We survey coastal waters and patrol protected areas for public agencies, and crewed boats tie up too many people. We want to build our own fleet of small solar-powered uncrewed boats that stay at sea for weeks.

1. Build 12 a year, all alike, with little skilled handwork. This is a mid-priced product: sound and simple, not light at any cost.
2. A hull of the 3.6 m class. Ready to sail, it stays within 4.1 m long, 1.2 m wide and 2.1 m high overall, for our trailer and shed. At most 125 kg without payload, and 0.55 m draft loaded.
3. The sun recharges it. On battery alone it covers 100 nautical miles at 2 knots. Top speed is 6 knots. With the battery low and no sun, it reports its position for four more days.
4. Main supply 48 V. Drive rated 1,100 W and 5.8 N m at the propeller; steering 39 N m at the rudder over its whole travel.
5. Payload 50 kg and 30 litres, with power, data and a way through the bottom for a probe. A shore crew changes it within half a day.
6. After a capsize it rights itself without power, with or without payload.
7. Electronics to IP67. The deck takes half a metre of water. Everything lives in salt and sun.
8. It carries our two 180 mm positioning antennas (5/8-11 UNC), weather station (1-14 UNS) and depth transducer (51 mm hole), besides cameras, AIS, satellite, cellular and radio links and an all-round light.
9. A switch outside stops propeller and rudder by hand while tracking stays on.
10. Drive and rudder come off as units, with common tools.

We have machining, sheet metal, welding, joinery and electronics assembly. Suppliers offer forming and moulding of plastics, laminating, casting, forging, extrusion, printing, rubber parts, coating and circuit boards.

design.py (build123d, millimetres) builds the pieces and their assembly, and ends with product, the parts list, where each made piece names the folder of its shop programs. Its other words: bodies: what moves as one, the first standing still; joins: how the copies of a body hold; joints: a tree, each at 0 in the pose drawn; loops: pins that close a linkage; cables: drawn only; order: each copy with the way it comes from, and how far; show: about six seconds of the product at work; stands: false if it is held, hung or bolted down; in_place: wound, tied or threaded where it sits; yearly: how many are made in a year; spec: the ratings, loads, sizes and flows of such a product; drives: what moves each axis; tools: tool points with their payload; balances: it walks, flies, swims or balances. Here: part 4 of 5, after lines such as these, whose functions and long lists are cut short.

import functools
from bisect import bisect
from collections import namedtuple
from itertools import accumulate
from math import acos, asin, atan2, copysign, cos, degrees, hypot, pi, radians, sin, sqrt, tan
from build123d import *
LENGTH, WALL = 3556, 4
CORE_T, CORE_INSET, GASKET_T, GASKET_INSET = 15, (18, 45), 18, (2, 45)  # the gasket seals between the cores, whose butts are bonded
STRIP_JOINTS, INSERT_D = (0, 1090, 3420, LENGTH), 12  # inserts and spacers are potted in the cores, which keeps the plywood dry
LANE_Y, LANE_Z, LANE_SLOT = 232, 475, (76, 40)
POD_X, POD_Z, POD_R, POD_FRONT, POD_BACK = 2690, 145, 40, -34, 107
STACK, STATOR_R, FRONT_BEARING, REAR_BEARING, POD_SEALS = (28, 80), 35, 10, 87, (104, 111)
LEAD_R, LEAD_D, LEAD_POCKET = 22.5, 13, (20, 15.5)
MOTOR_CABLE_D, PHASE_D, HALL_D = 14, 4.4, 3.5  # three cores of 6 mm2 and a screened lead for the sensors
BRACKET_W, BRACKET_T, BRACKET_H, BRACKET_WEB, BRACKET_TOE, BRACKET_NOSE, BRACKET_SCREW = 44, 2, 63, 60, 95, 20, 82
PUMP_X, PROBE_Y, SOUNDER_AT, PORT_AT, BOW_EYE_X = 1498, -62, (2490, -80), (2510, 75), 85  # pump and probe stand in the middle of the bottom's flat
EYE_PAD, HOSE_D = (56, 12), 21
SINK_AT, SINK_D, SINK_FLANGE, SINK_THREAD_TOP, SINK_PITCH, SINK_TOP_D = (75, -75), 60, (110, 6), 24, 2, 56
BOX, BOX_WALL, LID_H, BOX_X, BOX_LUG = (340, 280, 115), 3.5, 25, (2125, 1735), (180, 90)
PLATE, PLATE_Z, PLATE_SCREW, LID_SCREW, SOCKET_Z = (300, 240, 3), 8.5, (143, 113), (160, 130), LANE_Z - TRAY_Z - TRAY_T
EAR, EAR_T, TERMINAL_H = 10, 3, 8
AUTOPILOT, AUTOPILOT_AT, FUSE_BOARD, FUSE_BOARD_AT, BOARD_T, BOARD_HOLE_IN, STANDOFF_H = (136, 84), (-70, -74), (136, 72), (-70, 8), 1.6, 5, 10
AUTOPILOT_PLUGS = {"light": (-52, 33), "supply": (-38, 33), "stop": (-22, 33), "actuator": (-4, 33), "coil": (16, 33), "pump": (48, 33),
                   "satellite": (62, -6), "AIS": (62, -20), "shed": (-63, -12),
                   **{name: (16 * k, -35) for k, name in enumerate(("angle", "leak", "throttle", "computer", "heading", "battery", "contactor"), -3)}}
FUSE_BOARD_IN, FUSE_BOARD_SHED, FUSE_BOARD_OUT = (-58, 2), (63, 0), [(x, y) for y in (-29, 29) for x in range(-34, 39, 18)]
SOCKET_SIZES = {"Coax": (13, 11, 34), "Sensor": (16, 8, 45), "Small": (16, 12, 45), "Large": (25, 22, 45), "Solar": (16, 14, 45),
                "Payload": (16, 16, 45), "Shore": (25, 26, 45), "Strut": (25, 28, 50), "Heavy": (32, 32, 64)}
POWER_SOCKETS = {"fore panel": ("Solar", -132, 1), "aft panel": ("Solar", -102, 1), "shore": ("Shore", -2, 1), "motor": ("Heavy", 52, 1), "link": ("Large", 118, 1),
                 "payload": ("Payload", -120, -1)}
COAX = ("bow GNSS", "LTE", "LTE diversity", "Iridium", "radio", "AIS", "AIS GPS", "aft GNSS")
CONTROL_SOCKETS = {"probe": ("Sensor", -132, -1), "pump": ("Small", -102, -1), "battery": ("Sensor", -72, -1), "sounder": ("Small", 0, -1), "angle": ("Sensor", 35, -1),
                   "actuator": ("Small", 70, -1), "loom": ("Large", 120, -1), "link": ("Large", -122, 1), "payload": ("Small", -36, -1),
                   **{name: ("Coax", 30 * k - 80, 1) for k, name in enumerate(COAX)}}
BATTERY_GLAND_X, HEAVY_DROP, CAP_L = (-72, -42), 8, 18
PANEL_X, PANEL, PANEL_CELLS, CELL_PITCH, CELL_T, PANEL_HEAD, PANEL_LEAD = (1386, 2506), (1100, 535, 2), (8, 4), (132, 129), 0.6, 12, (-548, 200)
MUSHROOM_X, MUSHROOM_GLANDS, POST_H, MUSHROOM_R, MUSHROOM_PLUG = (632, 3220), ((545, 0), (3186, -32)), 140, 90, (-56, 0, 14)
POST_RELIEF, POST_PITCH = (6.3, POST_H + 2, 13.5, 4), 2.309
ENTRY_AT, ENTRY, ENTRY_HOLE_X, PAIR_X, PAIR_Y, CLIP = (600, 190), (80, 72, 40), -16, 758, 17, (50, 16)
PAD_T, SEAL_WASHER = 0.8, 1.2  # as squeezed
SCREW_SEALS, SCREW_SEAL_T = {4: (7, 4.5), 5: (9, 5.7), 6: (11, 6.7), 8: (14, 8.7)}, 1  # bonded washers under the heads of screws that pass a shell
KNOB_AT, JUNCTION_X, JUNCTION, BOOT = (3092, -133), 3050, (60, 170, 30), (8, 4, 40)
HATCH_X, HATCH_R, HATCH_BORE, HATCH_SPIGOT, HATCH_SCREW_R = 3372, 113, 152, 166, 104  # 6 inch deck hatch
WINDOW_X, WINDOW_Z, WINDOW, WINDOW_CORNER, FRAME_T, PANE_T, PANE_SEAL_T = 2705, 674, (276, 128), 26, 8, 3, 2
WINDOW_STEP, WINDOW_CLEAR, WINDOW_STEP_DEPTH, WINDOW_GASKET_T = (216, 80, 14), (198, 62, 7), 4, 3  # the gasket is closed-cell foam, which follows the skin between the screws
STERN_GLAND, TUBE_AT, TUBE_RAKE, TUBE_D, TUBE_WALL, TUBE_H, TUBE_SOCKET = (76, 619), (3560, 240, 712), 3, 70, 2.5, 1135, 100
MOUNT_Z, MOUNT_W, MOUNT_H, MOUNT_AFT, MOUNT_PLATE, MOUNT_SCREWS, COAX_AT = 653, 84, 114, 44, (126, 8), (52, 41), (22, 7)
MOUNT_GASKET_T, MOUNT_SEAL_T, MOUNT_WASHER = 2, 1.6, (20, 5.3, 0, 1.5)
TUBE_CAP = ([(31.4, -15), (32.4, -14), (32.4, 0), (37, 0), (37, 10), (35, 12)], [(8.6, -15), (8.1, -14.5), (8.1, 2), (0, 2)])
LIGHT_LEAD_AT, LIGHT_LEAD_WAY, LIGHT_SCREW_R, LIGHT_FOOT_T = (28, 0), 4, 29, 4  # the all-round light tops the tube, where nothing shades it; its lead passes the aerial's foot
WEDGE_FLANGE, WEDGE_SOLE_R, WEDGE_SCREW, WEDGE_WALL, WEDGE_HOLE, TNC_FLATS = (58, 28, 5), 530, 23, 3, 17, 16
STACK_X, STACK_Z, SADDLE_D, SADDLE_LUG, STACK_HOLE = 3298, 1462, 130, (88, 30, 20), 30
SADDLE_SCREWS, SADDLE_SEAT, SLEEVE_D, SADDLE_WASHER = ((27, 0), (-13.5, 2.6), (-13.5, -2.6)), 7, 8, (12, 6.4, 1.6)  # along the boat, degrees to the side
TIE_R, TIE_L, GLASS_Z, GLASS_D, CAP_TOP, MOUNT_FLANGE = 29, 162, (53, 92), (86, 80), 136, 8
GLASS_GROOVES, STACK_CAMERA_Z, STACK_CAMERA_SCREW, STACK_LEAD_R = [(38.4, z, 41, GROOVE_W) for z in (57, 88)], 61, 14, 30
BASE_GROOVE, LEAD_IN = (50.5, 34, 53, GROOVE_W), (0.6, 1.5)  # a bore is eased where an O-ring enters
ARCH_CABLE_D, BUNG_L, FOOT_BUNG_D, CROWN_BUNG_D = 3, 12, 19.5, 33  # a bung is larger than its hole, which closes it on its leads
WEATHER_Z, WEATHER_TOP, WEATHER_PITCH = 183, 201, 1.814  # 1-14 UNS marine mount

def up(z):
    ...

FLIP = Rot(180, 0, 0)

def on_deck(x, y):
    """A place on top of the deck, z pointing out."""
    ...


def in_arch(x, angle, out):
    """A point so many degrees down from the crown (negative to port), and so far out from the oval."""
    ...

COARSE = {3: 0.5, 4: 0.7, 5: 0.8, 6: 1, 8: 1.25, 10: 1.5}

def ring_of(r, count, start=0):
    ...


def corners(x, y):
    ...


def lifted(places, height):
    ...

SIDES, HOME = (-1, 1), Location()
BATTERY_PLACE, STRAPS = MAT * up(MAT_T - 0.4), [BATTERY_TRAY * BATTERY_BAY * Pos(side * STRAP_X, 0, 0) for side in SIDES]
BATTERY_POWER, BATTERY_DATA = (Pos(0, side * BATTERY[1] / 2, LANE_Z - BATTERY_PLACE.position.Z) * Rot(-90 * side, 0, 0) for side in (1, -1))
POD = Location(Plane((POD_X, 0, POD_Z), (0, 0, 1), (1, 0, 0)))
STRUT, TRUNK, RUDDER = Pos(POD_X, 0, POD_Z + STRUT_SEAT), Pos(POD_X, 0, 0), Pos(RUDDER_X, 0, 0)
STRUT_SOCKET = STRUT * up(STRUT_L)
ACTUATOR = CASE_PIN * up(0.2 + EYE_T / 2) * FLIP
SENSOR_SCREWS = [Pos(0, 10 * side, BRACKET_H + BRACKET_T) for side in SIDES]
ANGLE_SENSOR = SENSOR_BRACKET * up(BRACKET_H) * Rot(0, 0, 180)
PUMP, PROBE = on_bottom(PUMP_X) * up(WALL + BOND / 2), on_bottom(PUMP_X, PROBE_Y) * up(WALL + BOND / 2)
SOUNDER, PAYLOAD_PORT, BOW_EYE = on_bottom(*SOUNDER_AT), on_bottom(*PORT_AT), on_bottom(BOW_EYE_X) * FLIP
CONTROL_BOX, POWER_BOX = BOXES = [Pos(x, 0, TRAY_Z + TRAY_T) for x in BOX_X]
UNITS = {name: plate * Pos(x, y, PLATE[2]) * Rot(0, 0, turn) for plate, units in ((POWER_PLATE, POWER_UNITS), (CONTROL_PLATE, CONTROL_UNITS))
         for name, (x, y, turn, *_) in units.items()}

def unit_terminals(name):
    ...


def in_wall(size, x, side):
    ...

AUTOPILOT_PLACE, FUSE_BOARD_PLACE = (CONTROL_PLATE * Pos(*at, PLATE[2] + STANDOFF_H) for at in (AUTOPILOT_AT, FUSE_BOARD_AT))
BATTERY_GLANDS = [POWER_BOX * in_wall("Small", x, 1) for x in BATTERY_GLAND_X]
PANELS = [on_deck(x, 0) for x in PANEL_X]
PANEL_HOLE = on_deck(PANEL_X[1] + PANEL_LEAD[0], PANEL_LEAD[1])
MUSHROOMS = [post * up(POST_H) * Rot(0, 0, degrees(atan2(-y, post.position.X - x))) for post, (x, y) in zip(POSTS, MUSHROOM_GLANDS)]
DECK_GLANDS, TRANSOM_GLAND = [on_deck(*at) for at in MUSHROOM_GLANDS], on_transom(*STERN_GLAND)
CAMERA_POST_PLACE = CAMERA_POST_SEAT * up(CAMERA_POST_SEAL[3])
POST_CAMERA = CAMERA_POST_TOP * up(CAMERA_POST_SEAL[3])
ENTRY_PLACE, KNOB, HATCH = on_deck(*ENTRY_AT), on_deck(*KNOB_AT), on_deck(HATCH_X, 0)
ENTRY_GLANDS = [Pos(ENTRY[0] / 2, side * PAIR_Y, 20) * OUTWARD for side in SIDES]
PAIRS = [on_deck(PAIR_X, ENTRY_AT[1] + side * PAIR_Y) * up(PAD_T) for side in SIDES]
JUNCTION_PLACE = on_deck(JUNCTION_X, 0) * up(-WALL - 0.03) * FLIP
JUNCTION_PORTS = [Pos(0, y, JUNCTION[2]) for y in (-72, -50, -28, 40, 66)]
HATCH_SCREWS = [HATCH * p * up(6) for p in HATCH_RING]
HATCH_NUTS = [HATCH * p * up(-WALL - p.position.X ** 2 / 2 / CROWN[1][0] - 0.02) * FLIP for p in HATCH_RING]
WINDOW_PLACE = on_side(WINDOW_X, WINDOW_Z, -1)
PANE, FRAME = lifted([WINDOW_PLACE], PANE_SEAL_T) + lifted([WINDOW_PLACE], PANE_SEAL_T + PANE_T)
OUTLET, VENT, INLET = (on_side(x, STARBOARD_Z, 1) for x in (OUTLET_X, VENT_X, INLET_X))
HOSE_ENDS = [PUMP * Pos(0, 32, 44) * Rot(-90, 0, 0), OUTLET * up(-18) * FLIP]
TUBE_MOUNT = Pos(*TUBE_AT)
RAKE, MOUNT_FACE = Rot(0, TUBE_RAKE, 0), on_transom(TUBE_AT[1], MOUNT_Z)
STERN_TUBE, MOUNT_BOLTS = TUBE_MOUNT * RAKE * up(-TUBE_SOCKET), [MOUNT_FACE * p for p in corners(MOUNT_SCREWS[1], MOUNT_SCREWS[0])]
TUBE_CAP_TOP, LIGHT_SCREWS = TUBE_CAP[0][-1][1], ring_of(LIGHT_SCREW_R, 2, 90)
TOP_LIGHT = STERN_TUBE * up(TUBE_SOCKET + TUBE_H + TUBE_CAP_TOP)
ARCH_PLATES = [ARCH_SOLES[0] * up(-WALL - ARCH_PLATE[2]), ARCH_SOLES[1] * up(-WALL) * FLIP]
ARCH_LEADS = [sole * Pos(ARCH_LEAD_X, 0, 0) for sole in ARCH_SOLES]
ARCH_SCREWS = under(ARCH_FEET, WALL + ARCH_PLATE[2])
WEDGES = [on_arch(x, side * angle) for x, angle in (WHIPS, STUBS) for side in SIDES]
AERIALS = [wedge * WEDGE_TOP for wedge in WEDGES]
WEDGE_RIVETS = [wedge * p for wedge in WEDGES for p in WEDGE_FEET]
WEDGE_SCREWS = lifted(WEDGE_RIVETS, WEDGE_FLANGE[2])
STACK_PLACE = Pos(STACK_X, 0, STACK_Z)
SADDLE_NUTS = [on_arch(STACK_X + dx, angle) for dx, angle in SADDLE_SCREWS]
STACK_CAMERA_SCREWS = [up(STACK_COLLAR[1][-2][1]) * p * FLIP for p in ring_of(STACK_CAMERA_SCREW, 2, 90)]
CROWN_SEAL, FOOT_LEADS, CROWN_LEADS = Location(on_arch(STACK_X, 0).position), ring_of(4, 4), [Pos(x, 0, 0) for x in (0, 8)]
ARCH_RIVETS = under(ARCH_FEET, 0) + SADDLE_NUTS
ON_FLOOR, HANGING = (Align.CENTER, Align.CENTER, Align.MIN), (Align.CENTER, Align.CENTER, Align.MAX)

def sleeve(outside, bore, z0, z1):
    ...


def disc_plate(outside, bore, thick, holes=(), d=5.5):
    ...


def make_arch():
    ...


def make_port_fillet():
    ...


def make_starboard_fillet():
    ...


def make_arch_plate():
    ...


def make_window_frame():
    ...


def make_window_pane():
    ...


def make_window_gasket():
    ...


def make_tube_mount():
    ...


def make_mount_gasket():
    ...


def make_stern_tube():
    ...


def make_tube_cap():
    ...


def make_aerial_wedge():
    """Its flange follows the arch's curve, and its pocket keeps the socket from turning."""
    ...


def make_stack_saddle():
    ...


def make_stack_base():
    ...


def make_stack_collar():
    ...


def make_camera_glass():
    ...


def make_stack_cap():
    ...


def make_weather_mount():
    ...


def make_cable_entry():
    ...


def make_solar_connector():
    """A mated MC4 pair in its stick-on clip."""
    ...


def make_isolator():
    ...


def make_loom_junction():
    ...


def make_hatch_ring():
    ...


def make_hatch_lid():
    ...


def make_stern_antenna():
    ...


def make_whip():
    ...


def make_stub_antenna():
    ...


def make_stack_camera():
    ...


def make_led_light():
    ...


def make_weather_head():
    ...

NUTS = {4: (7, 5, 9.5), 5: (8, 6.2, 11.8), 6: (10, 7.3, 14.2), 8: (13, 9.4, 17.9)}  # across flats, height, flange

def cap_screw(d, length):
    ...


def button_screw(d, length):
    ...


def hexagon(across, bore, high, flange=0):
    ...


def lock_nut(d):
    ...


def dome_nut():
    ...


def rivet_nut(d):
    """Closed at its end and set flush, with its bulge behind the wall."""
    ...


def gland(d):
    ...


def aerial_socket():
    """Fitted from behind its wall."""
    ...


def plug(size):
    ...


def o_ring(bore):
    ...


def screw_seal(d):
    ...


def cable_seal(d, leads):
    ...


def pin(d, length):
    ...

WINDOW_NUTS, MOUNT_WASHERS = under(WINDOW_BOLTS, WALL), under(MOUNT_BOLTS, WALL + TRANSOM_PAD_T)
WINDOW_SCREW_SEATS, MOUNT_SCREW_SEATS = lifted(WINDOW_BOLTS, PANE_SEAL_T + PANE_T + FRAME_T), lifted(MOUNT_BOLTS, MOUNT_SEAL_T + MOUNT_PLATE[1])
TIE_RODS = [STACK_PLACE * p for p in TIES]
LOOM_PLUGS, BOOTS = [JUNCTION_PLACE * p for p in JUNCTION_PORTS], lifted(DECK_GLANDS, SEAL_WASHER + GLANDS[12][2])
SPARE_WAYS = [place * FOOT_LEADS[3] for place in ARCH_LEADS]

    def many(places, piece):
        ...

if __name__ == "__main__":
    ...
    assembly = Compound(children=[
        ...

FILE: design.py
        ENTRY_PLACE * make_cable_entry(),  # Cable entry-1
        *many([ENTRY_PLACE * p for p in ENTRY_GLANDS], gland(12)),  # Entry gland
        on_deck(PAIR_X, ENTRY_AT[1]) * up(PAD_T) * Box(CLIP[0], CLIP[1] + 2 * PAIR_Y, 1.1, align=HANGING),  # Clip pad-1
        *many(PAIRS, make_solar_connector()),  # Solar connector
        KNOB * make_isolator(),  # Isolator-1
        KNOB * up(-WALL) * FLIP * hexagon(27, 22, 5),  # Isolator nut-1
        JUNCTION_PLACE * make_loom_junction(),  # Loom junction-1
        *many(LOOM_PLUGS, plug("Small")),  # Loom plug
        HATCH * make_hatch_ring(),  # Hatch ring-1
        HATCH * make_hatch_lid(),  # Hatch lid-1
        *many(HATCH_SCREWS, screw_seal(4)),  # Hatch screw seal
        *many(lifted(HATCH_SCREWS, SCREW_SEAL_T), button_screw(4, 18)),  # Hatch screw
        *many(HATCH_NUTS, lock_nut(4)),  # Hatch nut
        WINDOW_PLACE * up((PANE_SEAL_T - WINDOW_GASKET_T) / 2) * make_window_gasket(),  # Window gasket-1
        PANE * make_window_pane(),  # Window pane-1
        FRAME * make_window_frame(),  # Window frame-1
        *many(WINDOW_SCREW_SEATS, screw_seal(5)),  # Window screw seal
        *many(lifted(WINDOW_SCREW_SEATS, SCREW_SEAL_T), button_screw(5, 25)),  # Window screw
        *many(WINDOW_NUTS, lock_nut(5)),  # Window nut
        MOUNT_FACE * up((MOUNT_SEAL_T - MOUNT_GASKET_T) / 2) * make_mount_gasket(),  # Mount gasket-1
        TUBE_MOUNT * make_tube_mount(),  # Tube mount-1
        *many(MOUNT_SCREW_SEATS, screw_seal(5)),  # Mount screw seal
        *many(lifted(MOUNT_SCREW_SEATS, SCREW_SEAL_T), button_screw(5, 40)),  # Mount screw
        *many(MOUNT_WASHERS, sleeve(*MOUNT_WASHER)),  # Mount washer
        *many(lifted(MOUNT_WASHERS, MOUNT_WASHER[3]), lock_nut(5)),  # Mount nut
        STERN_TUBE * make_stern_antenna(),  # Stern antenna-1
        STERN_TUBE * up(45) * disc_plate(TUBE_D - 2 * TUBE_WALL - 0.2, 16, TUBE_SOCKET + TUBE_H + TUBE_CAP[0][0][1] - 45, [LIGHT_LEAD_AT], LIGHT_LEAD_WAY),  # Tube foam-1
        STERN_TUBE * make_stern_tube(),  # Stern tube-1
        STERN_TUBE * up(TUBE_SOCKET + TUBE_H) * make_tube_cap(),  # Tube cap-1
        TOP_LIGHT * make_led_light(),  # LED light-1
        *many(lifted([TOP_LIGHT * p for p in LIGHT_SCREWS], LIGHT_FOOT_T), cap_screw(4, 12)),  # Light screw

        HOME * make_arch(),  # Arch-1
        HOME * make_port_fillet(),  # Port fillet-1
        HOME * make_starboard_fillet(),  # Starboard fillet-1
        *many(ARCH_RIVETS, rivet_nut(6)),  # Rivet nut
        *many(ARCH_PLATES, make_arch_plate()),  # Arch plate
        *many(ARCH_SCREWS, cap_screw(6, 22)),  # Arch screw
        *many(lifted(ARCH_LEADS, -BUNG_L / 2), cable_seal(FOOT_BUNG_D, FOOT_LEADS)),  # Foot seal
        *many(SPARE_WAYS, pin(ARCH_CABLE_D, BUNG_L)),  # Blanking pin
        CROWN_SEAL * up(-10) * cable_seal(CROWN_BUNG_D, CROWN_LEADS),  # Crown seal-1
        *many(WEDGE_RIVETS, rivet_nut(4)),  # Wedge rivet nut
        *many(WEDGES, make_aerial_wedge()),  # Aerial wedge
        *many(WEDGE_SCREWS, button_screw(4, 18)),  # Wedge screw
        *many(AERIALS, aerial_socket()),  # Aerial socket
        *many(AERIALS, hexagon(TNC_FLATS, SOCKET_SIZES["Coax"][0], 3)),  # Aerial socket nut
        *many(AERIALS[:2], make_whip()),  # Whip antenna
        *many(AERIALS[2:], make_stub_antenna()),  # Stub antenna
        STACK_PLACE * make_stack_saddle(),  # Stack saddle-1
        *many(SADDLE_NUTS, sleeve(SLEEVE_D, 6.4, 0, SADDLE_SEAT)),  # Saddle sleeve
        *many(lifted(SADDLE_NUTS, SADDLE_SEAT), sleeve(*SADDLE_WASHER[:2], 0, SADDLE_WASHER[2])),  # Saddle washer
        *many(lifted(SADDLE_NUTS, SADDLE_SEAT + SADDLE_WASHER[2]), cap_screw(6, 22)),  # Saddle screw
        *many(lifted(TIE_RODS, -3.3), sleeve(6, 5, -8, 0)),  # Saddle insert
        *many(lifted(TIE_RODS, TIE_L / 2 - 11.3), pin(5, TIE_L)),  # Tie rod
        STACK_PLACE * make_stack_base(),  # Stack base-1
        STACK_PLACE * make_stack_collar(),  # Stack collar-1
        STACK_PLACE * up(BASE_GROOVE[1]) * o_ring(100.5),  # Collar ring-1
        STACK_PLACE * up(STACK_CAMERA_Z) * make_stack_camera(),  # Stack camera-1
        *many([STACK_PLACE * p for p in STACK_CAMERA_SCREWS], cap_screw(3, 12)),  # Camera screw
        *many([STACK_PLACE * up(z) for _, z, *_ in GLASS_GROOVES], o_ring(76.5)),  # Glass ring
        STACK_PLACE * make_camera_glass(),  # Camera glass-1
        STACK_PLACE * make_stack_cap(),  # Stack cap-1
        STACK_PLACE * make_weather_mount(),  # Weather mount-1
        *many(lifted(TIE_RODS, CAP_TOP + MOUNT_FLANGE), screw_seal(5)),  # Tie seal
        *many(lifted(TIE_RODS, CAP_TOP + MOUNT_FLANGE + SCREW_SEAL_T), dome_nut()),  # Tie nut
        STACK_PLACE * up(WEATHER_TOP) * sleeve(25, 10, -0.25, 2.25),  # Head seal-1
        STACK_PLACE * up(WEATHER_Z) * make_weather_head(),  # Weather head-1
    ])


# ======================================================================== Wiring
def spot(place, x=0, y=0, z=0):
    return (place * Pos(x, y, z)).position


def lead(d, finish, *way, bend=0, end_on="hull"):
    """A cable along straight runs, bent at each corner."""
    way, through = [Vector(p) for p in way], []
    way = [p for p, q in zip(way, [None] + way) if q is None or (p - q).length > 0.01]
    runs = [b - a for a, b in zip(way, way[1:])]
    through.append((way[0], runs[0]))
    for k, (corner, before, after) in enumerate(zip(way[1:], runs, runs[1:])):
        reach = max(bend, 4 * d) * tan(radians(before.get_angle(after)) / 2)
        reach = min(reach, before.length * (0.49 if k else 0.95), after.length * (0.49 if k < len(runs) - 2 else 0.95))
        if reach > 0.3:
            through += [(corner - before.normalized() * reach, before), (corner + after.normalized() * reach, after)]
    through.append((way[-1], runs[-1]))
    points = [["hull", [round(v, 2) for v in p], [round(v, 4) for v in heading.normalized()]] for p, heading in through]
    points[-1][0] = end_on
    return {"d": d, "finish": finish, "through": points}


def terminal(name, k):
    return spot(UNITS[name] * unit_terminals(name)[k], z=TERMINAL_H)


def header(name):
    return spot(AUTOPILOT_PLACE, *AUTOPILOT_PLUGS[name], BOARD_T)


def fused(k):
    return spot(FUSE_BOARD_PLACE, *FUSE_BOARD_OUT[k], BOARD_T)


def jumper(d, finish, a, b, z=LANE_Z + 10):
    """From one upright terminal to another."""
    return lead(d, finish, a, (a.X, a.Y, z), (b.X, b.Y, z), b)


Outlet = namedtuple("Outlet", "place plug_length")


def power(name):
    return Outlet(POWER_BOX * in_wall(*POWER_SOCKETS[name]), SOCKET_SIZES[POWER_SOCKETS[name][0]][2])


def control(name):
    return Outlet(CONTROL_BOX * in_wall(*CONTROL_SOCKETS[name]), SOCKET_SIZES[CONTROL_SOCKETS[name][0]][2])


def from_wall(d, finish, outlet, b):
    """From the back of a socket to an upright terminal."""
    back, turn = spot(outlet.place, z=-12), spot(outlet.place, z=-12 - 4 * d)
    return lead(d, finish, back, turn, (b.X, b.Y, back.Z), b)


def across(d, finish, a, b):
    """From the back of one socket to another's."""
    return lead(d, finish, *(spot(outlet.place, z=z) for outlet, z in ((a, -12), (a, -40), (b, -40), (b, -12))))


def to_plug(outlet, lane, from_z=0):
    """The last corners, in a lane beside the stringer or above it, and the plug's back."""
    end = spot(outlet.place, z=outlet.plug_length)
    return *[(end.X, lane, from_z)] * bool(from_z), (end.X, lane, end.Z), end


def down_arch(x, start, side, slot):
    """Down inside one leg and out through its foot."""
    foot, turns = ARCH_LEADS[side > 0] * FOOT_LEADS[slot], range(start, 121, 10)
    inside = [in_arch(x + (foot.position.X - x) * k / (len(turns) - 1), side * a, 21) for k, a in enumerate(turns)]
    return [*inside, spot(foot, z=24), spot(foot, z=-60)]


def into_junction(k):
    return spot(LOOM_PLUGS[k], z=SOCKET_SIZES["Small"][2] + 40), spot(LOOM_PLUGS[k], z=SOCKET_SIZES["Small"][2])


def to_radio(name):
    """One aerial's coax: forward in a bight, through the aft bulkhead's window and down to a plug of its own."""
    z = OPENING_Z + 10 - 6 * COAX.index(name)
    return (3090, 280, z), (2940, 110, z), (2790, 300, z), (2640, COAX_LANE, z), *to_plug(control(name), COAX_LANE, z)


def mushroom_lead(k, depth):
    """From the antenna's plug down through its boot and gland."""
    return [spot(MUSHROOMS[k], *MUSHROOM_PLUG), spot(MUSHROOMS[k], *MUSHROOM_PLUG[:2], -25), spot(BOOTS[k], z=BOOT[2] + 15), spot(DECK_GLANDS[k], z=-depth)]


RED, BLACK, GREY, BLUE = "red plastic", "black rubber", "grey plastic", "blue plastic"
MODEMS, OPENING_Z, COAX_LANE = ("Cellular modem", "Satellite modem", "Radio modem"), 600, 215
BATTERY_PLUGS = [BATTERY_PLACE * place * up(SOCKET_SIZES[size][2]) for place, size in ((BATTERY_POWER, "Heavy"), (BATTERY_DATA, "Sensor"))]
# Rails
#   48 V: battery (3.5 kWh, own 100 A fuse and management) > 80 A plug > 10 mm2 leads > 80 A main fuse > fuse block.
#     Its blade fuses: 5 A for each boost charger (110 W), for the battery guard and converter, and for the payload relay and its socket,
#     and 20 A for the shore inlet, which fills the battery in 5 hours. A diode in that lead keeps the inlet's contacts dead.
#   48 V drive: fuse block's stud > 50 A drive fuse > normally open contactor > motor controller (30 A rated, 60 A peak, 45 A from the battery at most)
#     > 80 A plug > motor cable, 6 mm2 a phase > stator. Hall sensors and thermistor return in that cable.
#     The precharge relay fills the controller through 47 ohms, and only then feeds the contactor's coil; the contactor's auxiliary contact tells the autopilot if it has opened.
#   12 V, 12 A: battery guard > converter > link cable > fuse board, with a fuse each for autopilot, computer, switch, heading receiver, AIS, three modems,
#     payload socket and payload relay. All but the autopilot's have a high-side switch too, which is on until the autopilot sheds it or cycles it by the shed lead.
#     On the autopilot board the drives, the pump, the light and each sensor have a resettable fuse of their own.
#   5 V and 3.3 V: regulators on the autopilot board, for its processor, inertial unit, watchdog and the rudder's angle sensor.
# Autopilot outputs: bridge (3.2 A, cut off at 4.5 A) > rudder actuator; low-side switches > precharge relay and coil, bilge pump, all-round light; throttle pulse > motor controller.
# The Iridium modem and the AIS each have an RS-232 port on the autopilot; the cellular and radio modems reach it through switch and computer.
# Autopilot inputs: angle sensor, leak probe, heading receiver, computer, stop switch, contactor, and the battery's charge and current by CAN. Cameras, weather head and sounder go to the computer.
# Stop: the isolator on deck has three positions. Run closes the drives' 12 V, stop opens it, which cuts propeller and rudder and leaves tracking alive,
#   and off also opens the battery's remote input, which makes its plug dead. The watchdog's reset drops both drives too.
#   Without a battery the chargers give only a short pulse from their panels each morning, which wakes a flat battery but not one that is switched off.
# On passage computer, cameras, switch, cellular and radio modem are shed, and Iridium and AIS stay on: the boat then takes 8 W, or 0.2 of the panels' 0.8 kWh a day.
# At 20% of charge the autopilot stops the drive, sheds the payload, and wakes AIS, heading receiver and Iridium only for an hourly report: 4 W with the light, for five days without sun.
#   At 42 V, well above the battery's own cut-off, the guard drops the converter and so every load. The chargers stay on the battery, and at 46 V the guard starts the boat again.
# The power box is cooled by the sea; there are no brakes or fans. Leads from deck to hull have a bight, so that the deck lifts before they are unplugged.
# A lead is drawn as one cable with all its cores, and its ties are left out
CABLES = [
    # Battery and power box
    *(lead(7, colour, spot(BATTERY_PLUGS[0], dx), (BATTERY_PLUGS[0].position.X + dx, lane, LANE_Z), (entry.position.X, lane, LANE_Z), spot(entry, z=-44), (end.X, end.Y, LANE_Z), end)
      for colour, dx, lane, entry, end in ((BLACK, 4, 220, BATTERY_GLANDS[0], terminal("Minus bar", 0)), (RED, -4, 230, BATTERY_GLANDS[1], terminal("Main fuse", 0)))),
    lead(4, GREY, spot(BATTERY_PLUGS[1]), (BATTERY_PLUGS[1].position.X, -222, LANE_Z), *to_plug(control("battery"), -222)),
    jumper(6, RED, terminal("Main fuse", 1), terminal("Fuse block", 0)),
    jumper(6, RED, terminal("Fuse block", 6), terminal("Drive fuse", 1)),
    jumper(6, RED, terminal("Drive fuse", 0), terminal("Contactor", 0)),
    jumper(6, RED, terminal("Contactor", 3), terminal("Motor controller", 6), LANE_Z + 20),
    jumper(6, BLACK, terminal("Minus bar", 6), terminal("Motor controller", 5)),
    *(jumper(3, RED, terminal("Precharge relay", a), terminal("Contactor", b), LANE_Z - 8 + 4 * a) for a, b in ((0, 0), (1, 3), (3, 1))),
    *(jumper(3, colour, terminal(name, 1), terminal(bar, k), LANE_Z - 30 + 4 * k + 12 * (colour == RED))
      for bar, colour in (("Fuse block", RED), ("Minus bar", BLACK)) for k, name in enumerate(("Fore charger", "Aft charger"), 1)),
    jumper(3, RED, terminal("Fuse block", 3), terminal("Battery guard", 0), LANE_Z - 6),
    jumper(3, RED, terminal("Battery guard", 2), terminal("Converter", 1), LANE_Z - 22),
    *(jumper(3, BLACK, terminal(name, 1), terminal("Minus bar", 3), LANE_Z - drop) for name, drop in (("Battery guard", 14), ("Converter", 18))),
    from_wall(4, RED, power("shore"), terminal("Shore diode", 1)), jumper(4, RED, terminal("Shore diode", 0), terminal("Fuse block", 4), LANE_Z + 6),
    jumper(3, RED, terminal("Fuse block", 5), terminal("Payload relay", 2), LANE_Z + 15), from_wall(3, RED, power("payload"), terminal("Payload relay", 0)),
    *(from_wall(d, BLACK, power(name), terminal("Minus bar", k)) for d, name, k in ((4, "shore", 4), (3, "payload", 5))),
    from_wall(5, BLACK, power("fore panel"), terminal("Fore charger", 0)),
    from_wall(5, BLACK, power("aft panel"), terminal("Aft charger", 0)),
    *(from_wall(d, colour, power("motor"), terminal("Motor controller", k)) for k, (d, colour) in enumerate(((PHASE_D, RED), (PHASE_D, BLACK), (PHASE_D, BLUE), (HALL_D, GREY)))),
    from_wall(4, RED, power("link"), terminal("Converter", 0)),
    *(from_wall(3, GREY, power("link"), terminal(*end)) for end in (("Precharge relay", 2), ("Contactor", 2), ("Motor controller", 4), ("Payload relay", 1))),
    lead(10, BLACK, *to_plug(power("link"), 230)[::-1], *to_plug(control("link"), 230)),
    lead(8, BLACK, spot(INLET, z=-12), spot(INLET, z=-100), (1900, 310, 620), *to_plug(power("shore"), 245, 560)),
    # Motor: the pod's own cable ends in the socket at the top of its strut
    lead(MOTOR_CABLE_D, BLACK, spot(STRUT_SOCKET, z=SOCKET_SIZES["Strut"][2]), (POD_X, 0, OPENING_Z + 30), (2600, 130, OPENING_Z + 30), (2490, 258, LANE_Z - HEAVY_DROP),
         *to_plug(power("motor"), 258)),
    lead(MOTOR_CABLE_D, BLACK, spot(STRUT, z=10), spot(STRUT_SOCKET, z=-12)),
    *(lead(d, colour, spot(STRUT, dx, y, 10), spot(POD, LEAD_R + dr, -y, dx), spot(POD, LEAD_R + dr, -y, STACK[0] - 7.6))
      for d, colour, y, dx, dr in ((PHASE_D, RED, -2.3, 0.6, 1.7), (PHASE_D, BLACK, 2.3, 0.6, 1.7), (PHASE_D, BLUE, -2.3, -3.9, -2.8), (HALL_D, GREY, 2.3, -3.9, -2.8))),
    # Panels
    *(lead(4, BLACK, spot(PANELS[0], PANEL_LEAD[0], pair.position.Y, PANEL[2]), spot(pair, 66, 0, 12), spot(pair, 58, 0, 10), spot(pair, 45, 0, 10)) for pair in PAIRS),
    *(lead(4, BLACK, spot(pair, -45, 0, 10), spot(pair, -55, 0, 10), spot(ENTRY_PLACE * entry, z=32), spot(ENTRY_PLACE, ENTRY_HOLE_X + 22, side * PAIR_Y, 20),
           spot(ENTRY_PLACE, ENTRY_HOLE_X, side * 5, 20), spot(ENTRY_PLACE, ENTRY_HOLE_X, side * 5, -50), (400, 150 + side * 5, 620),
           (400, 120 + side * 5, 540), (575, 120 + side * 5, OPENING_Z), (700, 120 + side * 5, OPENING_Z),
           (900, 208 + side * 3, LANE_Z), *to_plug(power("fore panel"), 208 + side * 3)) for side, pair, entry in zip(SIDES, PAIRS, ENTRY_GLANDS)),
    lead(5, BLACK, spot(PANEL_HOLE), spot(PANEL_HOLE, z=-75), (2160, 190, 690), (2160, 240, 640), *to_plug(power("aft panel"), 206, 640)),
    # Control box
    from_wall(4, RED, control("link"), spot(FUSE_BOARD_PLACE, *FUSE_BOARD_IN, BOARD_T)),
    *(from_wall(3, GREY, control("link"), header(name)) for name in ("throttle", "coil", "contactor")),
    *(jumper(3, RED, fused(k), end, LANE_Z - 24 + 3 * k) for k, end in enumerate(
        [header("supply"), terminal("Video computer", 0), terminal("Network switch", 0), terminal("Heading receiver", 0), terminal("AIS transponder", 0),
         *(terminal(name, 0) for name in MODEMS)])),
    jumper(4, GREY, header("shed"), spot(FUSE_BOARD_PLACE, *FUSE_BOARD_SHED, BOARD_T), LANE_Z - 32),
    from_wall(3, RED, control("payload"), fused(8)), from_wall(3, GREY, control("link"), fused(9)), from_wall(4, RED, control("loom"), header("stop")),
    across(3, GREY, control("loom"), control("battery")),
    *(jumper(3, BLUE, terminal("Network switch", k), terminal(name, 1), LANE_Z + 12) for k, name in enumerate(("Cellular modem", "Radio modem", "Video computer"), 1)),
    from_wall(3, BLUE, control("payload"), terminal("Network switch", 5)),
    jumper(3, GREY, header("satellite"), terminal("Satellite modem", 1), LANE_Z + 22),
    jumper(3, GREY, header("AIS"), terminal("AIS transponder", 1), LANE_Z + 7),
    jumper(3, GREY, header("computer"), terminal("Video computer", 2)),
    jumper(3, GREY, header("heading"), terminal("Heading receiver", 1), LANE_Z + 18),
    *(from_wall(3, GREY, control(name), end) for name, end in (
        ("sounder", terminal("Video computer", 3)), ("probe", header("leak")), ("pump", header("pump")), ("battery", header("battery")),
        ("angle", header("angle")), ("actuator", header("actuator")), ("loom", header("light")), ("loom", terminal("Video computer", 4)))),
    *(from_wall(3, BLACK, control(name), terminal(*end)) for name, end in zip(COAX, (
        ("Heading receiver", 2), ("Cellular modem", 2), ("Cellular modem", 3), ("Satellite modem", 2), ("Radio modem", 2),
        ("AIS transponder", 2), ("AIS transponder", 3), ("Heading receiver", 3)))),
    # Hull loom, to port
    lead(4, BLACK, spot(PROBE, z=22), (PUMP_X, PROBE_Y, LANE_Z), (PUMP_X + 20, -205, LANE_Z), *to_plug(control("probe"), -205)),
    lead(4, BLACK, spot(PUMP, z=96), (PUMP_X, 0, LANE_Z + 10), (PUMP_X - 10, -213, LANE_Z), *to_plug(control("pump"), -213)),
    lead(4, BLACK, spot(SOUNDER, z=70), spot(SOUNDER, z=125), (2430, -258, LANE_Z), *to_plug(control("sounder"), -258)),
    lead(4, BLACK, spot(ANGLE_SENSOR, 0, -24, -5.5), spot(ANGLE_SENSOR, 0, -60, -5.5), (3140, 60, 554), (3100, -250, 554), (2450, -250, LANE_Z), *to_plug(control("angle"), -250)),

    lead(5, BLACK, *to_plug(control("actuator"), -242)[::-1], (2450, -242, LANE_Z), (2700, -242, 545), spot(ACTUATOR, -150, 38, -18),
         spot(ACTUATOR, -50, 38), spot(ACTUATOR, 3, 38), bend=40, end_on="actuator"),
    lead(HOSE_D, "white plastic", spot(HOSE_ENDS[0]), spot(HOSE_ENDS[0], z=100), (PUMP_X, 132, 670), (2400, 132, 670), (2640, -10, 680), (2860, 60, 680), (2800, 200, 680),
         spot(HOSE_ENDS[1], z=140), spot(HOSE_ENDS[1])),  # bilge hose
    # Aerials: the whips are the cellular pair, the stubs Iridium and radio
    lead(4, BLACK, *mushroom_lead(0, 45), (380, -40, 620), (380, -100, 550), (540, 80, 560), (700, 140, 630), (900, 275, 580), (1900, 275, 580),
         *to_plug(control("bow GNSS"), COAX_LANE, 580)),
    lead(4, BLACK, *mushroom_lead(1, 110), *to_radio("aft GNSS")),
    *(lead(4, BLACK, spot(STERN_TUBE, COAX_AT[0], side * COAX_AT[1]), spot(STERN_TUBE, COAX_AT[0], side * COAX_AT[1], -40), (3585, 222 + 6 * side, 470 + 6 * side),
           (3582, 135, 590 + 5 * side), spot(TRANSOM_GLAND, 2.2 * side, 0, 62), spot(TRANSOM_GLAND, 2.2 * side, 0, -60), *to_radio(name), bend=30)
      for side, name in zip(SIDES, ("AIS", "AIS GPS"))),
    *(lead(ARCH_CABLE_D, BLACK, spot(aerial, z=-14), spot(aerial, z=-42), *down_arch(wedge.position.X, 40, side, k // 2), *to_radio(COAX[k + 1]))
      for k, (aerial, wedge, side) in enumerate(zip(AERIALS, WEDGES, SIDES * 2))),
    # Deck loom: cameras, light, weather head and isolator each plug into the junction
    lead(12, BLACK, spot(JUNCTION_PLACE, z=JUNCTION[2] + TERMINAL_H), spot(JUNCTION_PLACE, z=JUNCTION[2] + 120), (2900, -290, 620), (2720, -80, 630), (2530, -228, OPENING_Z),
         *to_plug(control("loom"), -228, OPENING_Z)),
    lead(4, BLACK, spot(POST_CAMERA, z=-10), spot(CAMERA_POST_PLACE, z=-100), *into_junction(0)),
    lead(ARCH_CABLE_D, BLACK, spot(STACK_PLACE, z=STACK_CAMERA_Z), spot(STACK_PLACE, z=-44), *down_arch(STACK_X, 10, 1, 2), *into_junction(1)),
    lead(ARCH_CABLE_D, BLACK, spot(TOP_LIGHT, *LIGHT_LEAD_AT), spot(STERN_TUBE, *LIGHT_LEAD_AT, -40), (3592, 222, 470), (3588, 135, 590),
         spot(TRANSOM_GLAND, 3.3, 0, 62), spot(TRANSOM_GLAND, 3.3, 0, -60), (3250, 60, 670), *into_junction(2)),
    lead(ARCH_CABLE_D, BLACK, spot(STACK_PLACE, z=WEATHER_Z + 20), spot(STACK_PLACE, z=116), spot(STACK_PLACE, STACK_LEAD_R, 0, 100), spot(STACK_PLACE, STACK_LEAD_R, 0, 38),
         spot(STACK_PLACE, 8, 0, 12), spot(STACK_PLACE, 8, 0, -44), *down_arch(STACK_X + 8, 10, -1, 2), *into_junction(3)),
    lead(5, BLACK, spot(KNOB, z=-32), spot(KNOB, z=-118), *into_junction(4)),
]


# ======================================================================== The product
def made(name, material, finish, **more):
    return {name: {"folder": name.lower().replace(" ", "_"), "material": material, "finish": finish, **more}}


def bought(name, what, material, finish, grams, *threads, **more):
    return {name: {"bought": what, "material": material, "finish": finish, "grams": grams, **({"threads": list(threads)} if threads else {}), **more}}


def standard(what, *names):
    return {name: {"bought": what, "material": STAINLESS, "finish": "stainless steel"} for name in names}


def thread(male, d, z0, z1, pitch=0, place=HOME):
    return {"male": male, "d": d, "pitch": pitch or COARSE[d], "from": list(spot(place, z=z0)), "to": list(spot(place, z=z1))}


def buttons(d, length, *names):
    return {k: v for name in names for k, v in bought(name, f"flanged button head screw ISO 7380-2 M{d}x{length}, A4", STAINLESS, "stainless steel",
                                                      round(0.0058 * d * d * (length + 1.5 * d), 1), thread(True, d, 0, -length)).items()}


def nuts(d, *names):
    return {k: v for name in names for k, v in bought(name, f"flanged nylon-insert lock nut DIN 6926 M{d}, A4", STAINLESS, "stainless steel",
                                                      round(0.016 * d ** 3, 1), thread(False, d, 0, NUTS[d][1])).items()}


def seals(d, *names):
    outside, bore = SCREW_SEALS[d]
    return {k: v for name in names for k, v in bought(name, f"bonded seal M{d}, {outside} x {bore} x {SCREW_SEAL_T}, A4 ring with a rubber lip", STAINLESS, "stainless steel",
                                                      round(0.004 * outside ** 2, 1)).items()}


def glands(d, finish, *names):
    return {k: v for name in names for k, v in bought(name, f"cable gland M{d} x 1.5, long thread, IP68, with its sealing ring and an insert for its cables", "PA6", finish, d / 2, thread(True, d, 0, -12, 1.5)).items()}


def coupling(size, place=HOME):
    """A socket's thread for its plug."""
    return thread(True, SOCKET_SIZES[size][1], 14, 5, 1, place)


def sockets(size, what, grams, *names):
    return {k: v for name in names for k, v in bought(name, f"panel socket, {what}, IP68, with its sealing ring", "brass, nickel-plated", "nickel", grams,
                                                      thread(True, SOCKET_SIZES[size][0], 0, -12, 1.5), coupling(size)).items()}


def plugs(size, what, grams, *names):
    return {k: v for name in names for k, v in bought(name, f"{what}, IP68", "PA6", "black plastic", grams, thread(False, SOCKET_SIZES[size][1], 5, 14, 1)).items()}


def box_threads():
    return [*(thread(False, 4, PLATE_Z, PLATE_Z - 6.5, place=p) for p in corners(*PLATE_SCREW)), *(thread(False, 4, BOX[2], BOX[2] - 12, place=p) for p in corners(*LID_SCREW))]


def copies(name, count, first=1):
    return [f"{name}-{k}" for k in range(first, first + (count if isinstance(count, int) else len(count)))]


def put(names, way=(0, 0, 1), travel=60):
    return {"put": [names] if isinstance(names, str) else names, "from": [round(v, 5) for v in way], "travel": travel}


def axis_of(place, sign=1):
    return Plane(place).z_dir * sign


def drive(name, places, travel=30, first=1):
    """Steps that bring each copy in along its own z; those that come the same way share a step."""
    steps = {}
    for copy, place in zip(copies(name, places, first), places):
        steps.setdefault(tuple(round(v, 5) + 0 for v in axis_of(place)), []).append(copy)
    return [put(names, way, travel) for way, names in steps.items()]


def group(name, first, *steps, way=(0, 0, 1), travel=300):
    return [{"group": name, "steps": [{"put": [first]}, *steps]}, put("@" + name, way, travel)]


def joined(how, host, *names):
    return [[name, host, how] for name in names]


def core_at(point, upper):
    return (f"Bow core-{1 + upper}", f"Side core-{1 + 2 * upper + (point.Y < 0)}", f"Stern core-{1 + upper}")[bisect(STRIP_JOINTS, point.X) - 1]


def box_steps(number, inside, units, screws, first_screw, *more):
    box = ("Control box-1", "Power box-1")[number]
    return group(box[:-2].lower(), box, *(put(name, travel=130) for name in inside), put(copies("Plate screw", 4, 4 * number + 1), travel=130), put(units, travel=130),
                 put(copies("Unit screw", screws, first_screw), travel=130), *more, travel=150)


STAINLESS, ALLOY, SHEET, WHITE, ANODISED = "stainless steel 316", "aluminium 6061-T6", "aluminium 5052-H32", "white plastic", "black anodised"
UP, DOWN, AFT, FORE = (0, 0, 1), (0, 0, -1), (1, 0, 0), (-1, 0, 0)
MOTOR = "frameless brushless motor 70 x 52, bore 20, 48 V 1100 W, 5.8 N m at 1800 rpm water-cooled, Hall sensors and thermistor"
ACTUATOR_NAME = "electric linear actuator 12 V 3.2 A, 750 N, 17.6 mm/s, stroke 100, self-locking, with end switches that can be set"
ENCLOSURE, SOLAR = "polycarbonate enclosure 340 x 280 x 140, IP67, brass inserts, drilled to order", "semi-flexible solar panel 18 V 110 W, 32 cells"
ANGLE, HATCH_NAME, SOUNDER_NAME = "absolute magnetic angle sensor 5 V, 12 bit, IP67", "screw-in deck hatch, 6 inch opening, with O-ring", "through-hull depth and temperature transducer 12 V 1 W"
TUBE_WAY = axis_of(STERN_TUBE)
HEAVY, FORE_FLOOR_NAMES = "keyed, three contacts of 80 A and eight for signals", ["Bow floor-1", "Fore floor-1", "Middle floor-1"]
POD_CONTACTS = "keyed M28, three contacts of 60 A and eight for signals"
BEAM_NAMES, RIB_NAMES = [f"Deck beam {letter}" for letter in "ABCDEFGHIJ"], [f"Rib {letter}" for letter in "ABCD"]
BEAM_COPIES, RIB_COPIES = ([f"{name}-1" for name in names] for names in (BEAM_NAMES, RIB_NAMES))

product = {
    "name": "Solar uncrewed surface vessel, 3.6 m",
    "yearly": 12,
    "pieces": {
        **made("Hull", "ASA", WHITE), **made("Deck", "ASA", WHITE), **made("Arch", "PVC", "white paint"), **made("Keel", "PVC", WHITE),
        **made("Keel post", "PVC", WHITE), **made("Keel shoe", "PVC", WHITE), **made("Post foot", "PA12", WHITE), **made("Stringer", "ASA", WHITE),
        **{k: v for name in ("Bow core", "Side core", "Stern core", "Fore bulkhead", "Middle bulkhead", "Aft bulkhead", "Floor", "Bow floor", "Fore floor", "Middle floor",
                             *RIB_NAMES, *BEAM_NAMES, "Arch frame", "Transom pad", "Post pad")
           for k, v in made(name, "plywood", "plywood").items()},
        **{k: v for name in ("Bow gasket", "Side gasket", "Stern gasket", "Sink gasket", "Window gasket", "Payload mat") for k, v in made(name, "foam", "black rubber").items()},
        **{k: v for name in ("Payload gasket", "Mount gasket", "Battery mat", "Side pad") for k, v in made(name, "rubber EPDM", "black rubber").items()},
        **{k: v for name in ("Drive shelf", "Battery tray", "Box tray", "Sensor bracket", "Control plate", "Power plate", "Arch plate", "Handle plate")
           for k, v in made(name, SHEET, "aluminium").items()},
        **{k: v for name in ("Pod housing", "Tail cap", "Strut tube", "Pod trunk", "Rudder tube", "Tiller", "Actuator block", "Antenna post", "Camera post",
                             "Stack collar", "Window frame", "Heat sink") for k, v in made(name, ALLOY, ANODISED).items()},
        **{k: v for name in ("Propeller shaft", "Rudder stock", "Handle", "Handle foot", "Payload plate") for k, v in made(name, STAINLESS, "stainless steel").items()},
        **{k: v for name in ("Strut fairing", "Tube foot", "Bow eye pad", "Stack saddle") for k, v in made(name, "PA12", "black plastic").items()},
        **made("Propeller", "PA12", "grey plastic"), **made("Rudder blade", "PA12", WHITE), **made("Tube mount", "PA12", WHITE), **made("Aerial wedge", "PA12", WHITE),
        **made("Pod nose", "acetal (POM)", "black plastic"), **made("Weather mount", "PVC", WHITE), **made("Stack cap", "PVC", "black plastic"), **made("Stack base", "PVC", "black plastic"),
        **made("Stern tube", "PVC", WHITE), **made("Tube cap", "PVC", WHITE), **made("Gland boss", "PVC", WHITE),
        **made("Bay stop", "aluminium 6063-T6", "aluminium"), **made("Side stop", "aluminium 6063-T6", "aluminium"),
        **made("Window pane", "acrylic", "#22252a plastic"), **made("Camera glass", "acrylic", "clear"),
        **made("Autopilot board", "FR4", "green"), **made("Fuse board", "FR4", "green"),

        **bought("Stator", MOTOR, "laminated silicon steel", "steel", 480), **bought("Windings", MOTOR, "copper, potted", "copper", 260),
        **bought("Rotor", MOTOR, "steel with neodymium magnets", "nickel", 620),
        **{f"{end} bearing {ring}": {"bought": f"BEARING {number}"} for end, number in (("Front", 6001), ("Rear", 6002)) for ring in ("outer", "inner")},
        **bought("Shaft seal", "rotary shaft seal 12 x 22 x 7, type A, stainless spring", "rubber NBR", "black rubber", 4),
        **bought("Rudder seal", "rotary shaft seal 20 x 32 x 7, type A, stainless spring", "rubber NBR", "black rubber", 8),
        "Tail ring": {"bought": "ORING 66.5x2"}, "Trunk ring": {"bought": "ORING 29.5x2"}, "Glass ring": {"bought": "ORING 76.5x2"}, "Collar ring": {"bought": "ORING 100.5x2"},
        **seals(5, "Tie seal", "Payload screw seal", "Handle screw seal", "Window screw seal", "Mount screw seal"), **seals(8, "Bow eye seal"),
        **seals(4, "Hatch screw seal", "Panel screw seal"), **seals(6, "Post foot seal"),
        **bought("Flange screw seal", "sealing washer M6, 16 x 6.2 x 2, A4 with a bonded EPDM face", STAINLESS, "stainless steel", 1.6),
        **bought("Head seal", "rubber washer 10 x 25 x 2.5", "rubber EPDM", "black rubber", 1),
        **bought("Foot seal", "rubber bung 19.5 x 12 for a hole of 18, four cable ways of 3, each slit to the rim", "rubber EPDM", "black rubber", 4),
        **bought("Blanking pin", "blanking pin 3 x 12", "PA6", "red plastic", 0.1),
        **bought("Crown seal", "rubber bung 33 x 12 for a hole of 30, two cable ways of 3, each slit to the rim", "rubber EPDM", "black rubber", 12),
        **{k: v for name in ("Port fillet", "Starboard fillet") for k, v in bought(name, "epoxy resin with fairing filler, laid wet and sanded", "epoxy resin", "white paint", 55).items()},
        **bought("Tube foam", "closed-cell pipe insulation 65 x 16, slit for the light's lead", "foam", "grey rubber", 110),
        **bought("Cable boot", "adhesive-lined heat-shrink cable boot 8 x 40", "TPE", "black rubber", 2),
        **bought("Hose clip", "worm-drive hose clip 16-25, A4", STAINLESS, "stainless steel", 14),
        **bought("Flange spacer", "spacer sleeve 12 x 9 x 27", "PA6-GF30", "black plastic", 1.8),
        **bought("Flange dowel", "locating pin with a taper nose, 8 x 25, shank 12, A4", STAINLESS, "stainless steel", 21),
        **bought("Dowel bush", "locating bush 12 x 8.5 x 14, A4", STAINLESS, "stainless steel", 6),
        **{k: v for name in ("Tray shim", "Shelf shim") for k, v in bought(name, "peelable shim washer M5, 20 x 1.5", "PET", WHITE, 0.6).items()},
        **bought("Anode", "zinc collar anode 80 x 40 x 12, two screw holes", "zinc", "zinc", 310),
        **bought("Propeller washer", "washer ISO 7093 M8, 24 x 2, A4", STAINLESS, "stainless steel", 6),
        **bought("Rudder bush", "flanged plain bush 20 x 23 x 16.5, flange 30, plastic for sea water", "acetal (POM)", "dark grey plastic", 3),
        **bought("Thrust washer", "PTFE washer 20.4 x 40 x 2", "PTFE", WHITE, 4.5),
        **bought("Tiller key", "parallel key DIN6885 A 6 x 6 x 18, A4", STAINLESS, "stainless steel", 5),
        **bought("Blade pin", "spring pin ISO 8752 6 x 28, A2", "stainless spring steel 301", "stainless steel", 4),
        **bought("Actuator case", ACTUATOR_NAME, "aluminium and zinc", "aluminium", 720), **bought("Actuator rod", ACTUATOR_NAME, STAINLESS, "chrome", 280),
        **bought("Eye bush", "plain bush 8 x 10 x 15, plastic", "filled PA6", "dark grey plastic", 0.6),
        **bought("Saddle sleeve", "spacer sleeve 8 x 6.4 x 7", STAINLESS, "stainless steel", 1),
        **bought("Clip pad", "double-sided acrylic foam pad 50 x 50 x 1.1", "foam", "white rubber", 2),
        **bought("Sealing washer", "rubber washer 12 x 22 x 1.5", "rubber EPDM", "black rubber", 0.5),
        **bought("Pivot screw", "shoulder screw ISO 7379 8 x 25, M6, A2", "stainless steel 304", "stainless steel", 17, thread(True, 6, 0, -11)),
        **bought("Stop post", "spacer sleeve 25 x 8.4 x 32", ALLOY, ANODISED, 38),
        **bought("Angle sensor", ANGLE, "PA6-GF30", "black plastic", 25, *(thread(False, 3, -BRACKET_H - BRACKET_T, -BRACKET_H - BRACKET_T - 8, place=p) for p in SENSOR_SCREWS)),
        **bought("Sensor magnet", "diametral magnet 10 x 3", "neodymium", "nickel", 2),
        **bought("Battery", "lithium-ion battery module 48 V 73 Ah, 3.5 kWh, IP67, with 100 A fuse, protection board, thermistor, CAN gauge, remote switch input and touch-proof sockets",
                 "aluminium case", "dark grey paint", 15000, coupling("Heavy", BATTERY_POWER), coupling("Sensor", BATTERY_DATA)),
        **{k: v for name in ("Battery strap", "Payload strap") for k, v in bought(name, "webbing strap 25 mm with cam buckle, 2.5 kN", "fabric", "black fabric", 60).items()},
        **bought("Control box", ENCLOSURE, "PC", "light grey plastic", 950, *box_threads()),
        **bought("Power box", ENCLOSURE, "PC", "light grey plastic", 950, *box_threads()),
        **bought("Box lid", "clear lid for the enclosure 340 x 280", "PC", "clear", 500), **bought("Box seal", "lid seal for the enclosure 340 x 280", "silicone", "grey rubber", 12),
        **bought("Solar charger", "boost MPPT solar charge controller 18 V to 48 V, 150 W, fed by its panel, with battery wake-up", "aluminium case", "blue paint", 190),
        **bought("Converter", "DC converter 48 V to 12 V, 150 W", "aluminium case", "aluminium", 280),
        **bought("Motor controller", "brushless motor controller 48 V, 30 A rated, 60 A peak", "aluminium case", ANODISED, 380),
        **bought("Minus bar", "covered bus bar 100 A, seven ways", "PA6 and copper", "black plastic", 70),
        **bought("Fuse block", "covered fuse block 58 V, two studs 100 A, four blade fuses 5 A and one 20 A", "PA6 and copper", "red plastic", 80),
        **bought("Contactor", "sealed contactor 48 V 100 A, normally open, auxiliary contact, coil 12 V with economiser, 1 W", "PBT-GF30", "black plastic", 200),
        **bought("Main fuse", "fuse 58 V 80 A in its holder", "PA6-GF30", "red plastic", 60), **bought("Drive fuse", "fuse 58 V 50 A in its holder", "PA6-GF30", "red plastic", 60),
        **bought("Precharge relay", "precharge relay 48 V with 47 ohm resistor and delayed coil output, 12 V", "PBT-GF30", "black plastic", 70),
        **bought("Shore diode", "blocking diode module 60 V 25 A, active, 0.05 V drop", "aluminium case", ANODISED, 40),
        **bought("Battery guard", "solid-state low-voltage disconnect 48 V 10 A, opens at 42 V and closes again at 46 V, 1 mA when open", "PBT-GF30", "blue plastic", 35),
        **bought("Payload relay", "solid-state relay 60 V DC 10 A, normally open, input 12 V", "PBT-GF30", "black plastic", 35),
        **bought("Sink nut", "hull nut M60 x 2", "PA6-GF30", "black plastic", 28, thread(False, SINK_D, 0, 12, SINK_PITCH)),
        **bought("Sink washer", "rubber washer 60 x 82 x 3", "rubber EPDM", "black rubber", 8),
        **bought("Video computer", "fanless video computer 12 V 10 W", "aluminium case", ANODISED, 350),
        **bought("Network switch", "Ethernet switch, five ports, 12 V 1 W", "aluminium case", "dark grey paint", 110),
        **bought("AIS transponder", "class B AIS transponder 12 V 2 W", "ABS", "dark grey plastic", 160),
        **bought("Heading receiver", "two-antenna GNSS heading receiver 12 V 1 W", "aluminium case", "aluminium", 90),
        **bought("Cellular modem", "LTE modem 12 V 2 W", "aluminium case", "aluminium", 60),
        **bought("Satellite modem", "Iridium modem 12 V 1 W", "aluminium case", "aluminium", 60),
        **bought("Radio modem", "900 MHz radio modem 12 V 2 W", "aluminium case", "aluminium", 60),
        **bought("Standoff", "hexagon standoff M3 x 10, male-female", "brass C360", "brass", 2, thread(True, 3, 0, -5), thread(False, 3, STANDOFF_H, 3)),
        **sockets("Sensor", "keyed M8, 3 A", 12, "Sensor socket"), **plugs("Sensor", "keyed cable plug M8, 3 A", 8, "Sensor plug", "Battery data plug"),
        **sockets("Small", "keyed M12, 12 A", 14, "Small socket"), **plugs("Small", "keyed cable plug M12, 12 A", 14, "Small plug", "Loom plug"),
        **sockets("Large", "keyed M22, 25 A", 40, "Large socket"), **plugs("Large", "keyed cable plug M22, 25 A", 40, "Large plug"),
        **sockets("Solar", "keyed M14, 12 A", 16, "Solar socket"), **plugs("Solar", "keyed cable plug M14, 12 A", 16, "Solar plug"),
        **sockets("Payload", "keyed M16, 10 A", 18, "Payload power socket"), **plugs("Payload", "screw cap M16", 4, "Payload power cap"),
        **sockets("Shore", "keyed M26, 25 A", 45, "Shore socket", "Charge inlet"), **plugs("Shore", "keyed cable plug M26, 25 A", 45, "Shore plug"),
        **sockets("Strut", f"round body, {POD_CONTACTS}", 65, "Strut socket"), **plugs("Strut", f"cable plug, {POD_CONTACTS}", 65, "Strut plug"),
        **sockets("Heavy", HEAVY, 90, "Motor socket"), **plugs("Heavy", f"cable plug M32, {HEAVY}", 90, "Motor plug"),
        **plugs("Heavy", "cable plug M32, keyed, two contacts of 80 A", 90, "Battery plug"),
        **sockets("Coax", "TNC 50 ohm", 12, "Coax socket"), **plugs("Coax", "TNC cable plug 50 ohm, with boot", 12, "Coax plug"),
        **plugs("Small", "screw cap M12", 3, "Payload cap"), **plugs("Shore", "screw cap M26", 7, "Charge cap"),
        **bought("Aerial socket", "TNC bulkhead socket 50 ohm, rear mount, IP68, with its sealing ring", "brass, nickel-plated", "nickel", 12,
                 thread(True, SOCKET_SIZES["Coax"][0], 3.8, -WEDGE_WALL, 1.5), coupling("Coax")),
        **{k: v for name in ("Coax socket nut", "Aerial socket nut")
           for k, v in bought(name, "panel nut for a TNC socket", "brass, nickel-plated", "nickel", 3, thread(False, SOCKET_SIZES["Coax"][0], 0, 3, 1.5)).items()},
        **bought("Motor socket nut", "gland locknut M32 x 1.5", "PA6", "light grey plastic", 3, thread(False, 32, 0, 7, 1.5)),
        **glands(12, "light grey plastic", "Deck gland", "Entry gland", "Panel gland"), **glands(16, "black plastic", "Battery gland", "Transom gland"),
        **bought("Small locknut", "gland locknut M12 x 1.5", "PA6", "light grey plastic", 1, thread(False, 12, 0, 5, 1.5)),
        **{k: v for name in ("Large locknut", "Small socket nut") for k, v in bought(name, "gland locknut M16 x 1.5", "PA6", "light grey plastic", 1.3, thread(False, 16, 0, 5, 1.5)).items()},
        **{k: v for name in ("Large socket nut", "Charge inlet nut") for k, v in bought(name, "gland locknut M25 x 1.5", "PA6", "light grey plastic", 2, thread(False, 25, 0, 6, 1.5)).items()},
        **bought("Hollow screw", "hollow screw M12 x 1.5 x 40, bore 7, A4", STAINLESS, "stainless steel", 38, thread(True, 12, 0, -40, 1.5)),
        **bought("Camera post seal", "bonded seal M12, 20 x 13.7 x 1.5, A4 ring with a rubber lip", STAINLESS, "stainless steel", 2),
        **bought("Hollow screw washer", "washer ISO 7093 M12, 37 x 3, A4", STAINLESS, "stainless steel", 22),
        **bought("Depth sounder", SOUNDER_NAME, "PA6-GF30", "black plastic", 300, thread(True, 51, 0, 55, 2)),
        **bought("Sounder nut", "hull nut M51 x 2", "PA6-GF30", "black plastic", 25, thread(False, 51, 0, 12, 2)),
        **bought("Sounder washer", "rubber washer 51 x 72 x 3", "rubber EPDM", "black rubber", 7),
        **bought("Bilge pump", "submersible bilge pump 12 V 20 W, with check valve", "ABS", "red plastic", 260),
        **bought("Leak probe", "bilge water sensor 5 V", "ABS", "blue plastic", 20),
        **bought("Bilge outlet", "through-hull hose fitting M16", "PA6", WHITE, 8, thread(True, 16, 0, -16, 1.5)),
        **bought("Vent", "membrane vent plug M12, IP68", "PA6", WHITE, 2, thread(True, 12, 0, -12, 1.5)),
        **bought("Bow eye", "long-shank eye bolt M8 x 32, A4", STAINLESS, "stainless steel", 58, thread(True, 8, 0, -32)),
        **bought("Solar laminate", SOLAR, "ETFE laminate", WHITE, 1650), **bought("Solar cells", SOLAR, "silicon", "#2c3f73 plastic", 350),
        **bought("Solar connector", "MC4 connector pair 30 A in a stick-on clip", "PPO", "black plastic", 22),
        **bought("Cable entry", "double solar cable entry housing", "ASA", WHITE, 50, *(thread(False, 12, 0, -3, 1.5, p) for p in ENTRY_GLANDS)),
        **bought("Mushroom antenna", "GNSS survey antenna 180 mm, 5/8-11 UNC", "ASA", WHITE, 450, thread(False, 15.88, 0, 20, POST_PITCH)),
        **bought("Post camera", "sealed thermal camera 12 V 1.5 W", "aluminium case", "black paint", 120, thread(True, 12, 0, -10, 1.5)),
        **bought("Stack camera", "360 degree camera module 12 V 3 W", "aluminium case", "black paint", 90, *(thread(False, 3, 0, 8, place=p) for p in ring_of(STACK_CAMERA_SCREW, 2, 90))),
        **bought("LED light", "all-round LED light 12 V 2 W, white, 2 nautical miles, vertical beam 24 degrees, IP67, with its gasket", "acrylic", WHITE, 90),
        **bought("Weather head", "ultrasonic weather station 12 V 1 W, 1-14 UNS", "ASA", WHITE, 300, thread(False, 25.4, 0, 20, WEATHER_PITCH)),
        **bought("Whip antenna", "sealed whip antenna 135 mm, TNC, with a seal in its skirt", "TPE", "black plastic", 25, thread(False, SOCKET_SIZES["Coax"][1], 5, 14, 1)),
        **bought("Stub antenna", "sealed stub antenna 122 mm, TNC, with a seal in its skirt", "ABS", "black plastic", 35, thread(False, SOCKET_SIZES["Coax"][1], 5, 14, 1)),
        **bought("Stern antenna", "AIS dipole with GPS patch, two ports", "glass laminate", "grey plastic", 450),
        **bought("Isolator", "sealed rotary switch, two poles, three positions, 12 V 10 A, 22 mm", "PA6", "black plastic", 45, thread(True, 22, 0, -14, 1)),
        **bought("Isolator nut", "panel nut M22 x 1", "PA6", "black plastic", 2, thread(False, 22, 0, 5, 1)),
        **bought("Loom junction", "moulded distribution box, five M12 sockets and a trunk cable, IP68", "ABS", "grey plastic", 220, *(coupling("Small", p) for p in JUNCTION_PORTS)),
        **bought("Hatch ring", HATCH_NAME, "ASA", WHITE, 160, thread(False, HATCH_BORE, 9, -14, 4)),
        **bought("Hatch lid", HATCH_NAME, "ASA", "#c0281e plastic", 260, thread(True, HATCH_BORE, 9, -8, 4)),
        **bought("Rivet nut", "blind rivet nut M6, closed end, reduced head, sheet 2-4, A4", STAINLESS, "stainless steel", 4, thread(False, 6, -6, -14), set=True),
        **bought("Wedge rivet nut", "blind rivet nut M4, closed end, reduced head, sheet 2-4, A4", STAINLESS, "stainless steel", 2, thread(False, 4, -6, -15), set=True),
        **bought("Side stop bolt", "carriage bolt M6 x 40, DIN 603, A4", STAINLESS, "stainless steel", 10.4, thread(True, 6, -22, -40)),
        **bought("Side stop spacer", "spacer sleeve 16 x 9.5 x 6", ALLOY, "aluminium", 2),
        **{k: v for name in ("Keel washer", "Stop washer", "Bow eye washer")
           for k, v in bought(name, "penny washer M8, 30 x 1.5, A4", STAINLESS, "stainless steel", 8).items()},
        **bought("Post washer", "timber washer DIN 440 R M8, 28 x 3, A4", STAINLESS, "stainless steel", 13),
        **bought("Post foot washer", "penny washer M6, 30 x 1.5, A4", STAINLESS, "stainless steel", 8),
        **bought("Mount washer", "penny washer M5, 20 x 1.5, A4", STAINLESS, "stainless steel", 3.5),
        **bought("Nose stud", "stud M8 x 30, A4", STAINLESS, "stainless steel", 10, thread(True, 8, 15, -15)),
        **bought("Tie rod", f"threaded rod M5 x {TIE_L}, A4", STAINLESS, "stainless steel", 20, thread(True, 5, TIE_L / 2, -TIE_L / 2)),
        **bought("Drive pin", "coiled spring pin ISO 8748 4 x 32, heavy duty, A2", "stainless spring steel 301", "stainless steel", 2.6),
        "Saddle insert": {"bought": "INSERT M5x8"},
        **bought("Flange insert", "bond-in threaded insert M6 x 14, A4", STAINLESS, "stainless steel", 6, thread(False, 6, 0, CORE_T - 1)),
        **buttons(6, 45, "Flange screw"), **buttons(6, 25, "Post foot screw"), **buttons(5, 16, "Tray screw"), **buttons(5, 20, "Payload screw", "Shelf screw"),
        **buttons(5, 25, "Window screw"), **buttons(5, 12, "Bay stop screw"), **buttons(5, 40, "Mount screw"), **buttons(4, 14, "Panel screw"), **buttons(4, 18, "Hatch screw", "Wedge screw"),
        **nuts(5, "Payload nut", "Shelf nut", "Tray nut", "Box nut", "Handle nut", "Window nut", "Mount nut", "Bay stop nut"), **nuts(6, "Post foot nut", "Side stop nut"),
        **nuts(4, "Hatch nut", "Panel nut"), **nuts(8, "Bow eye nut", "Stop nut", "Propeller nut"), **standard("DIN1587 M5", "Tie nut"),
        **standard("ISO4762 M8x25", "Keel screw"), **standard("ISO4762 M8x35", "Post screw"), **standard("ISO4762 M8x50", "Stop screw"),
        **standard("ISO4762 M8x70", "Shoe screw"), **standard("ISO7089 M8", "Shoe washer"),
        **standard("ISO4762 M6x22", "Arch screw", "Saddle screw"), **standard("ISO7089 M6", "Saddle washer"), **standard("ISO4762 M6x16", "Block screw"),
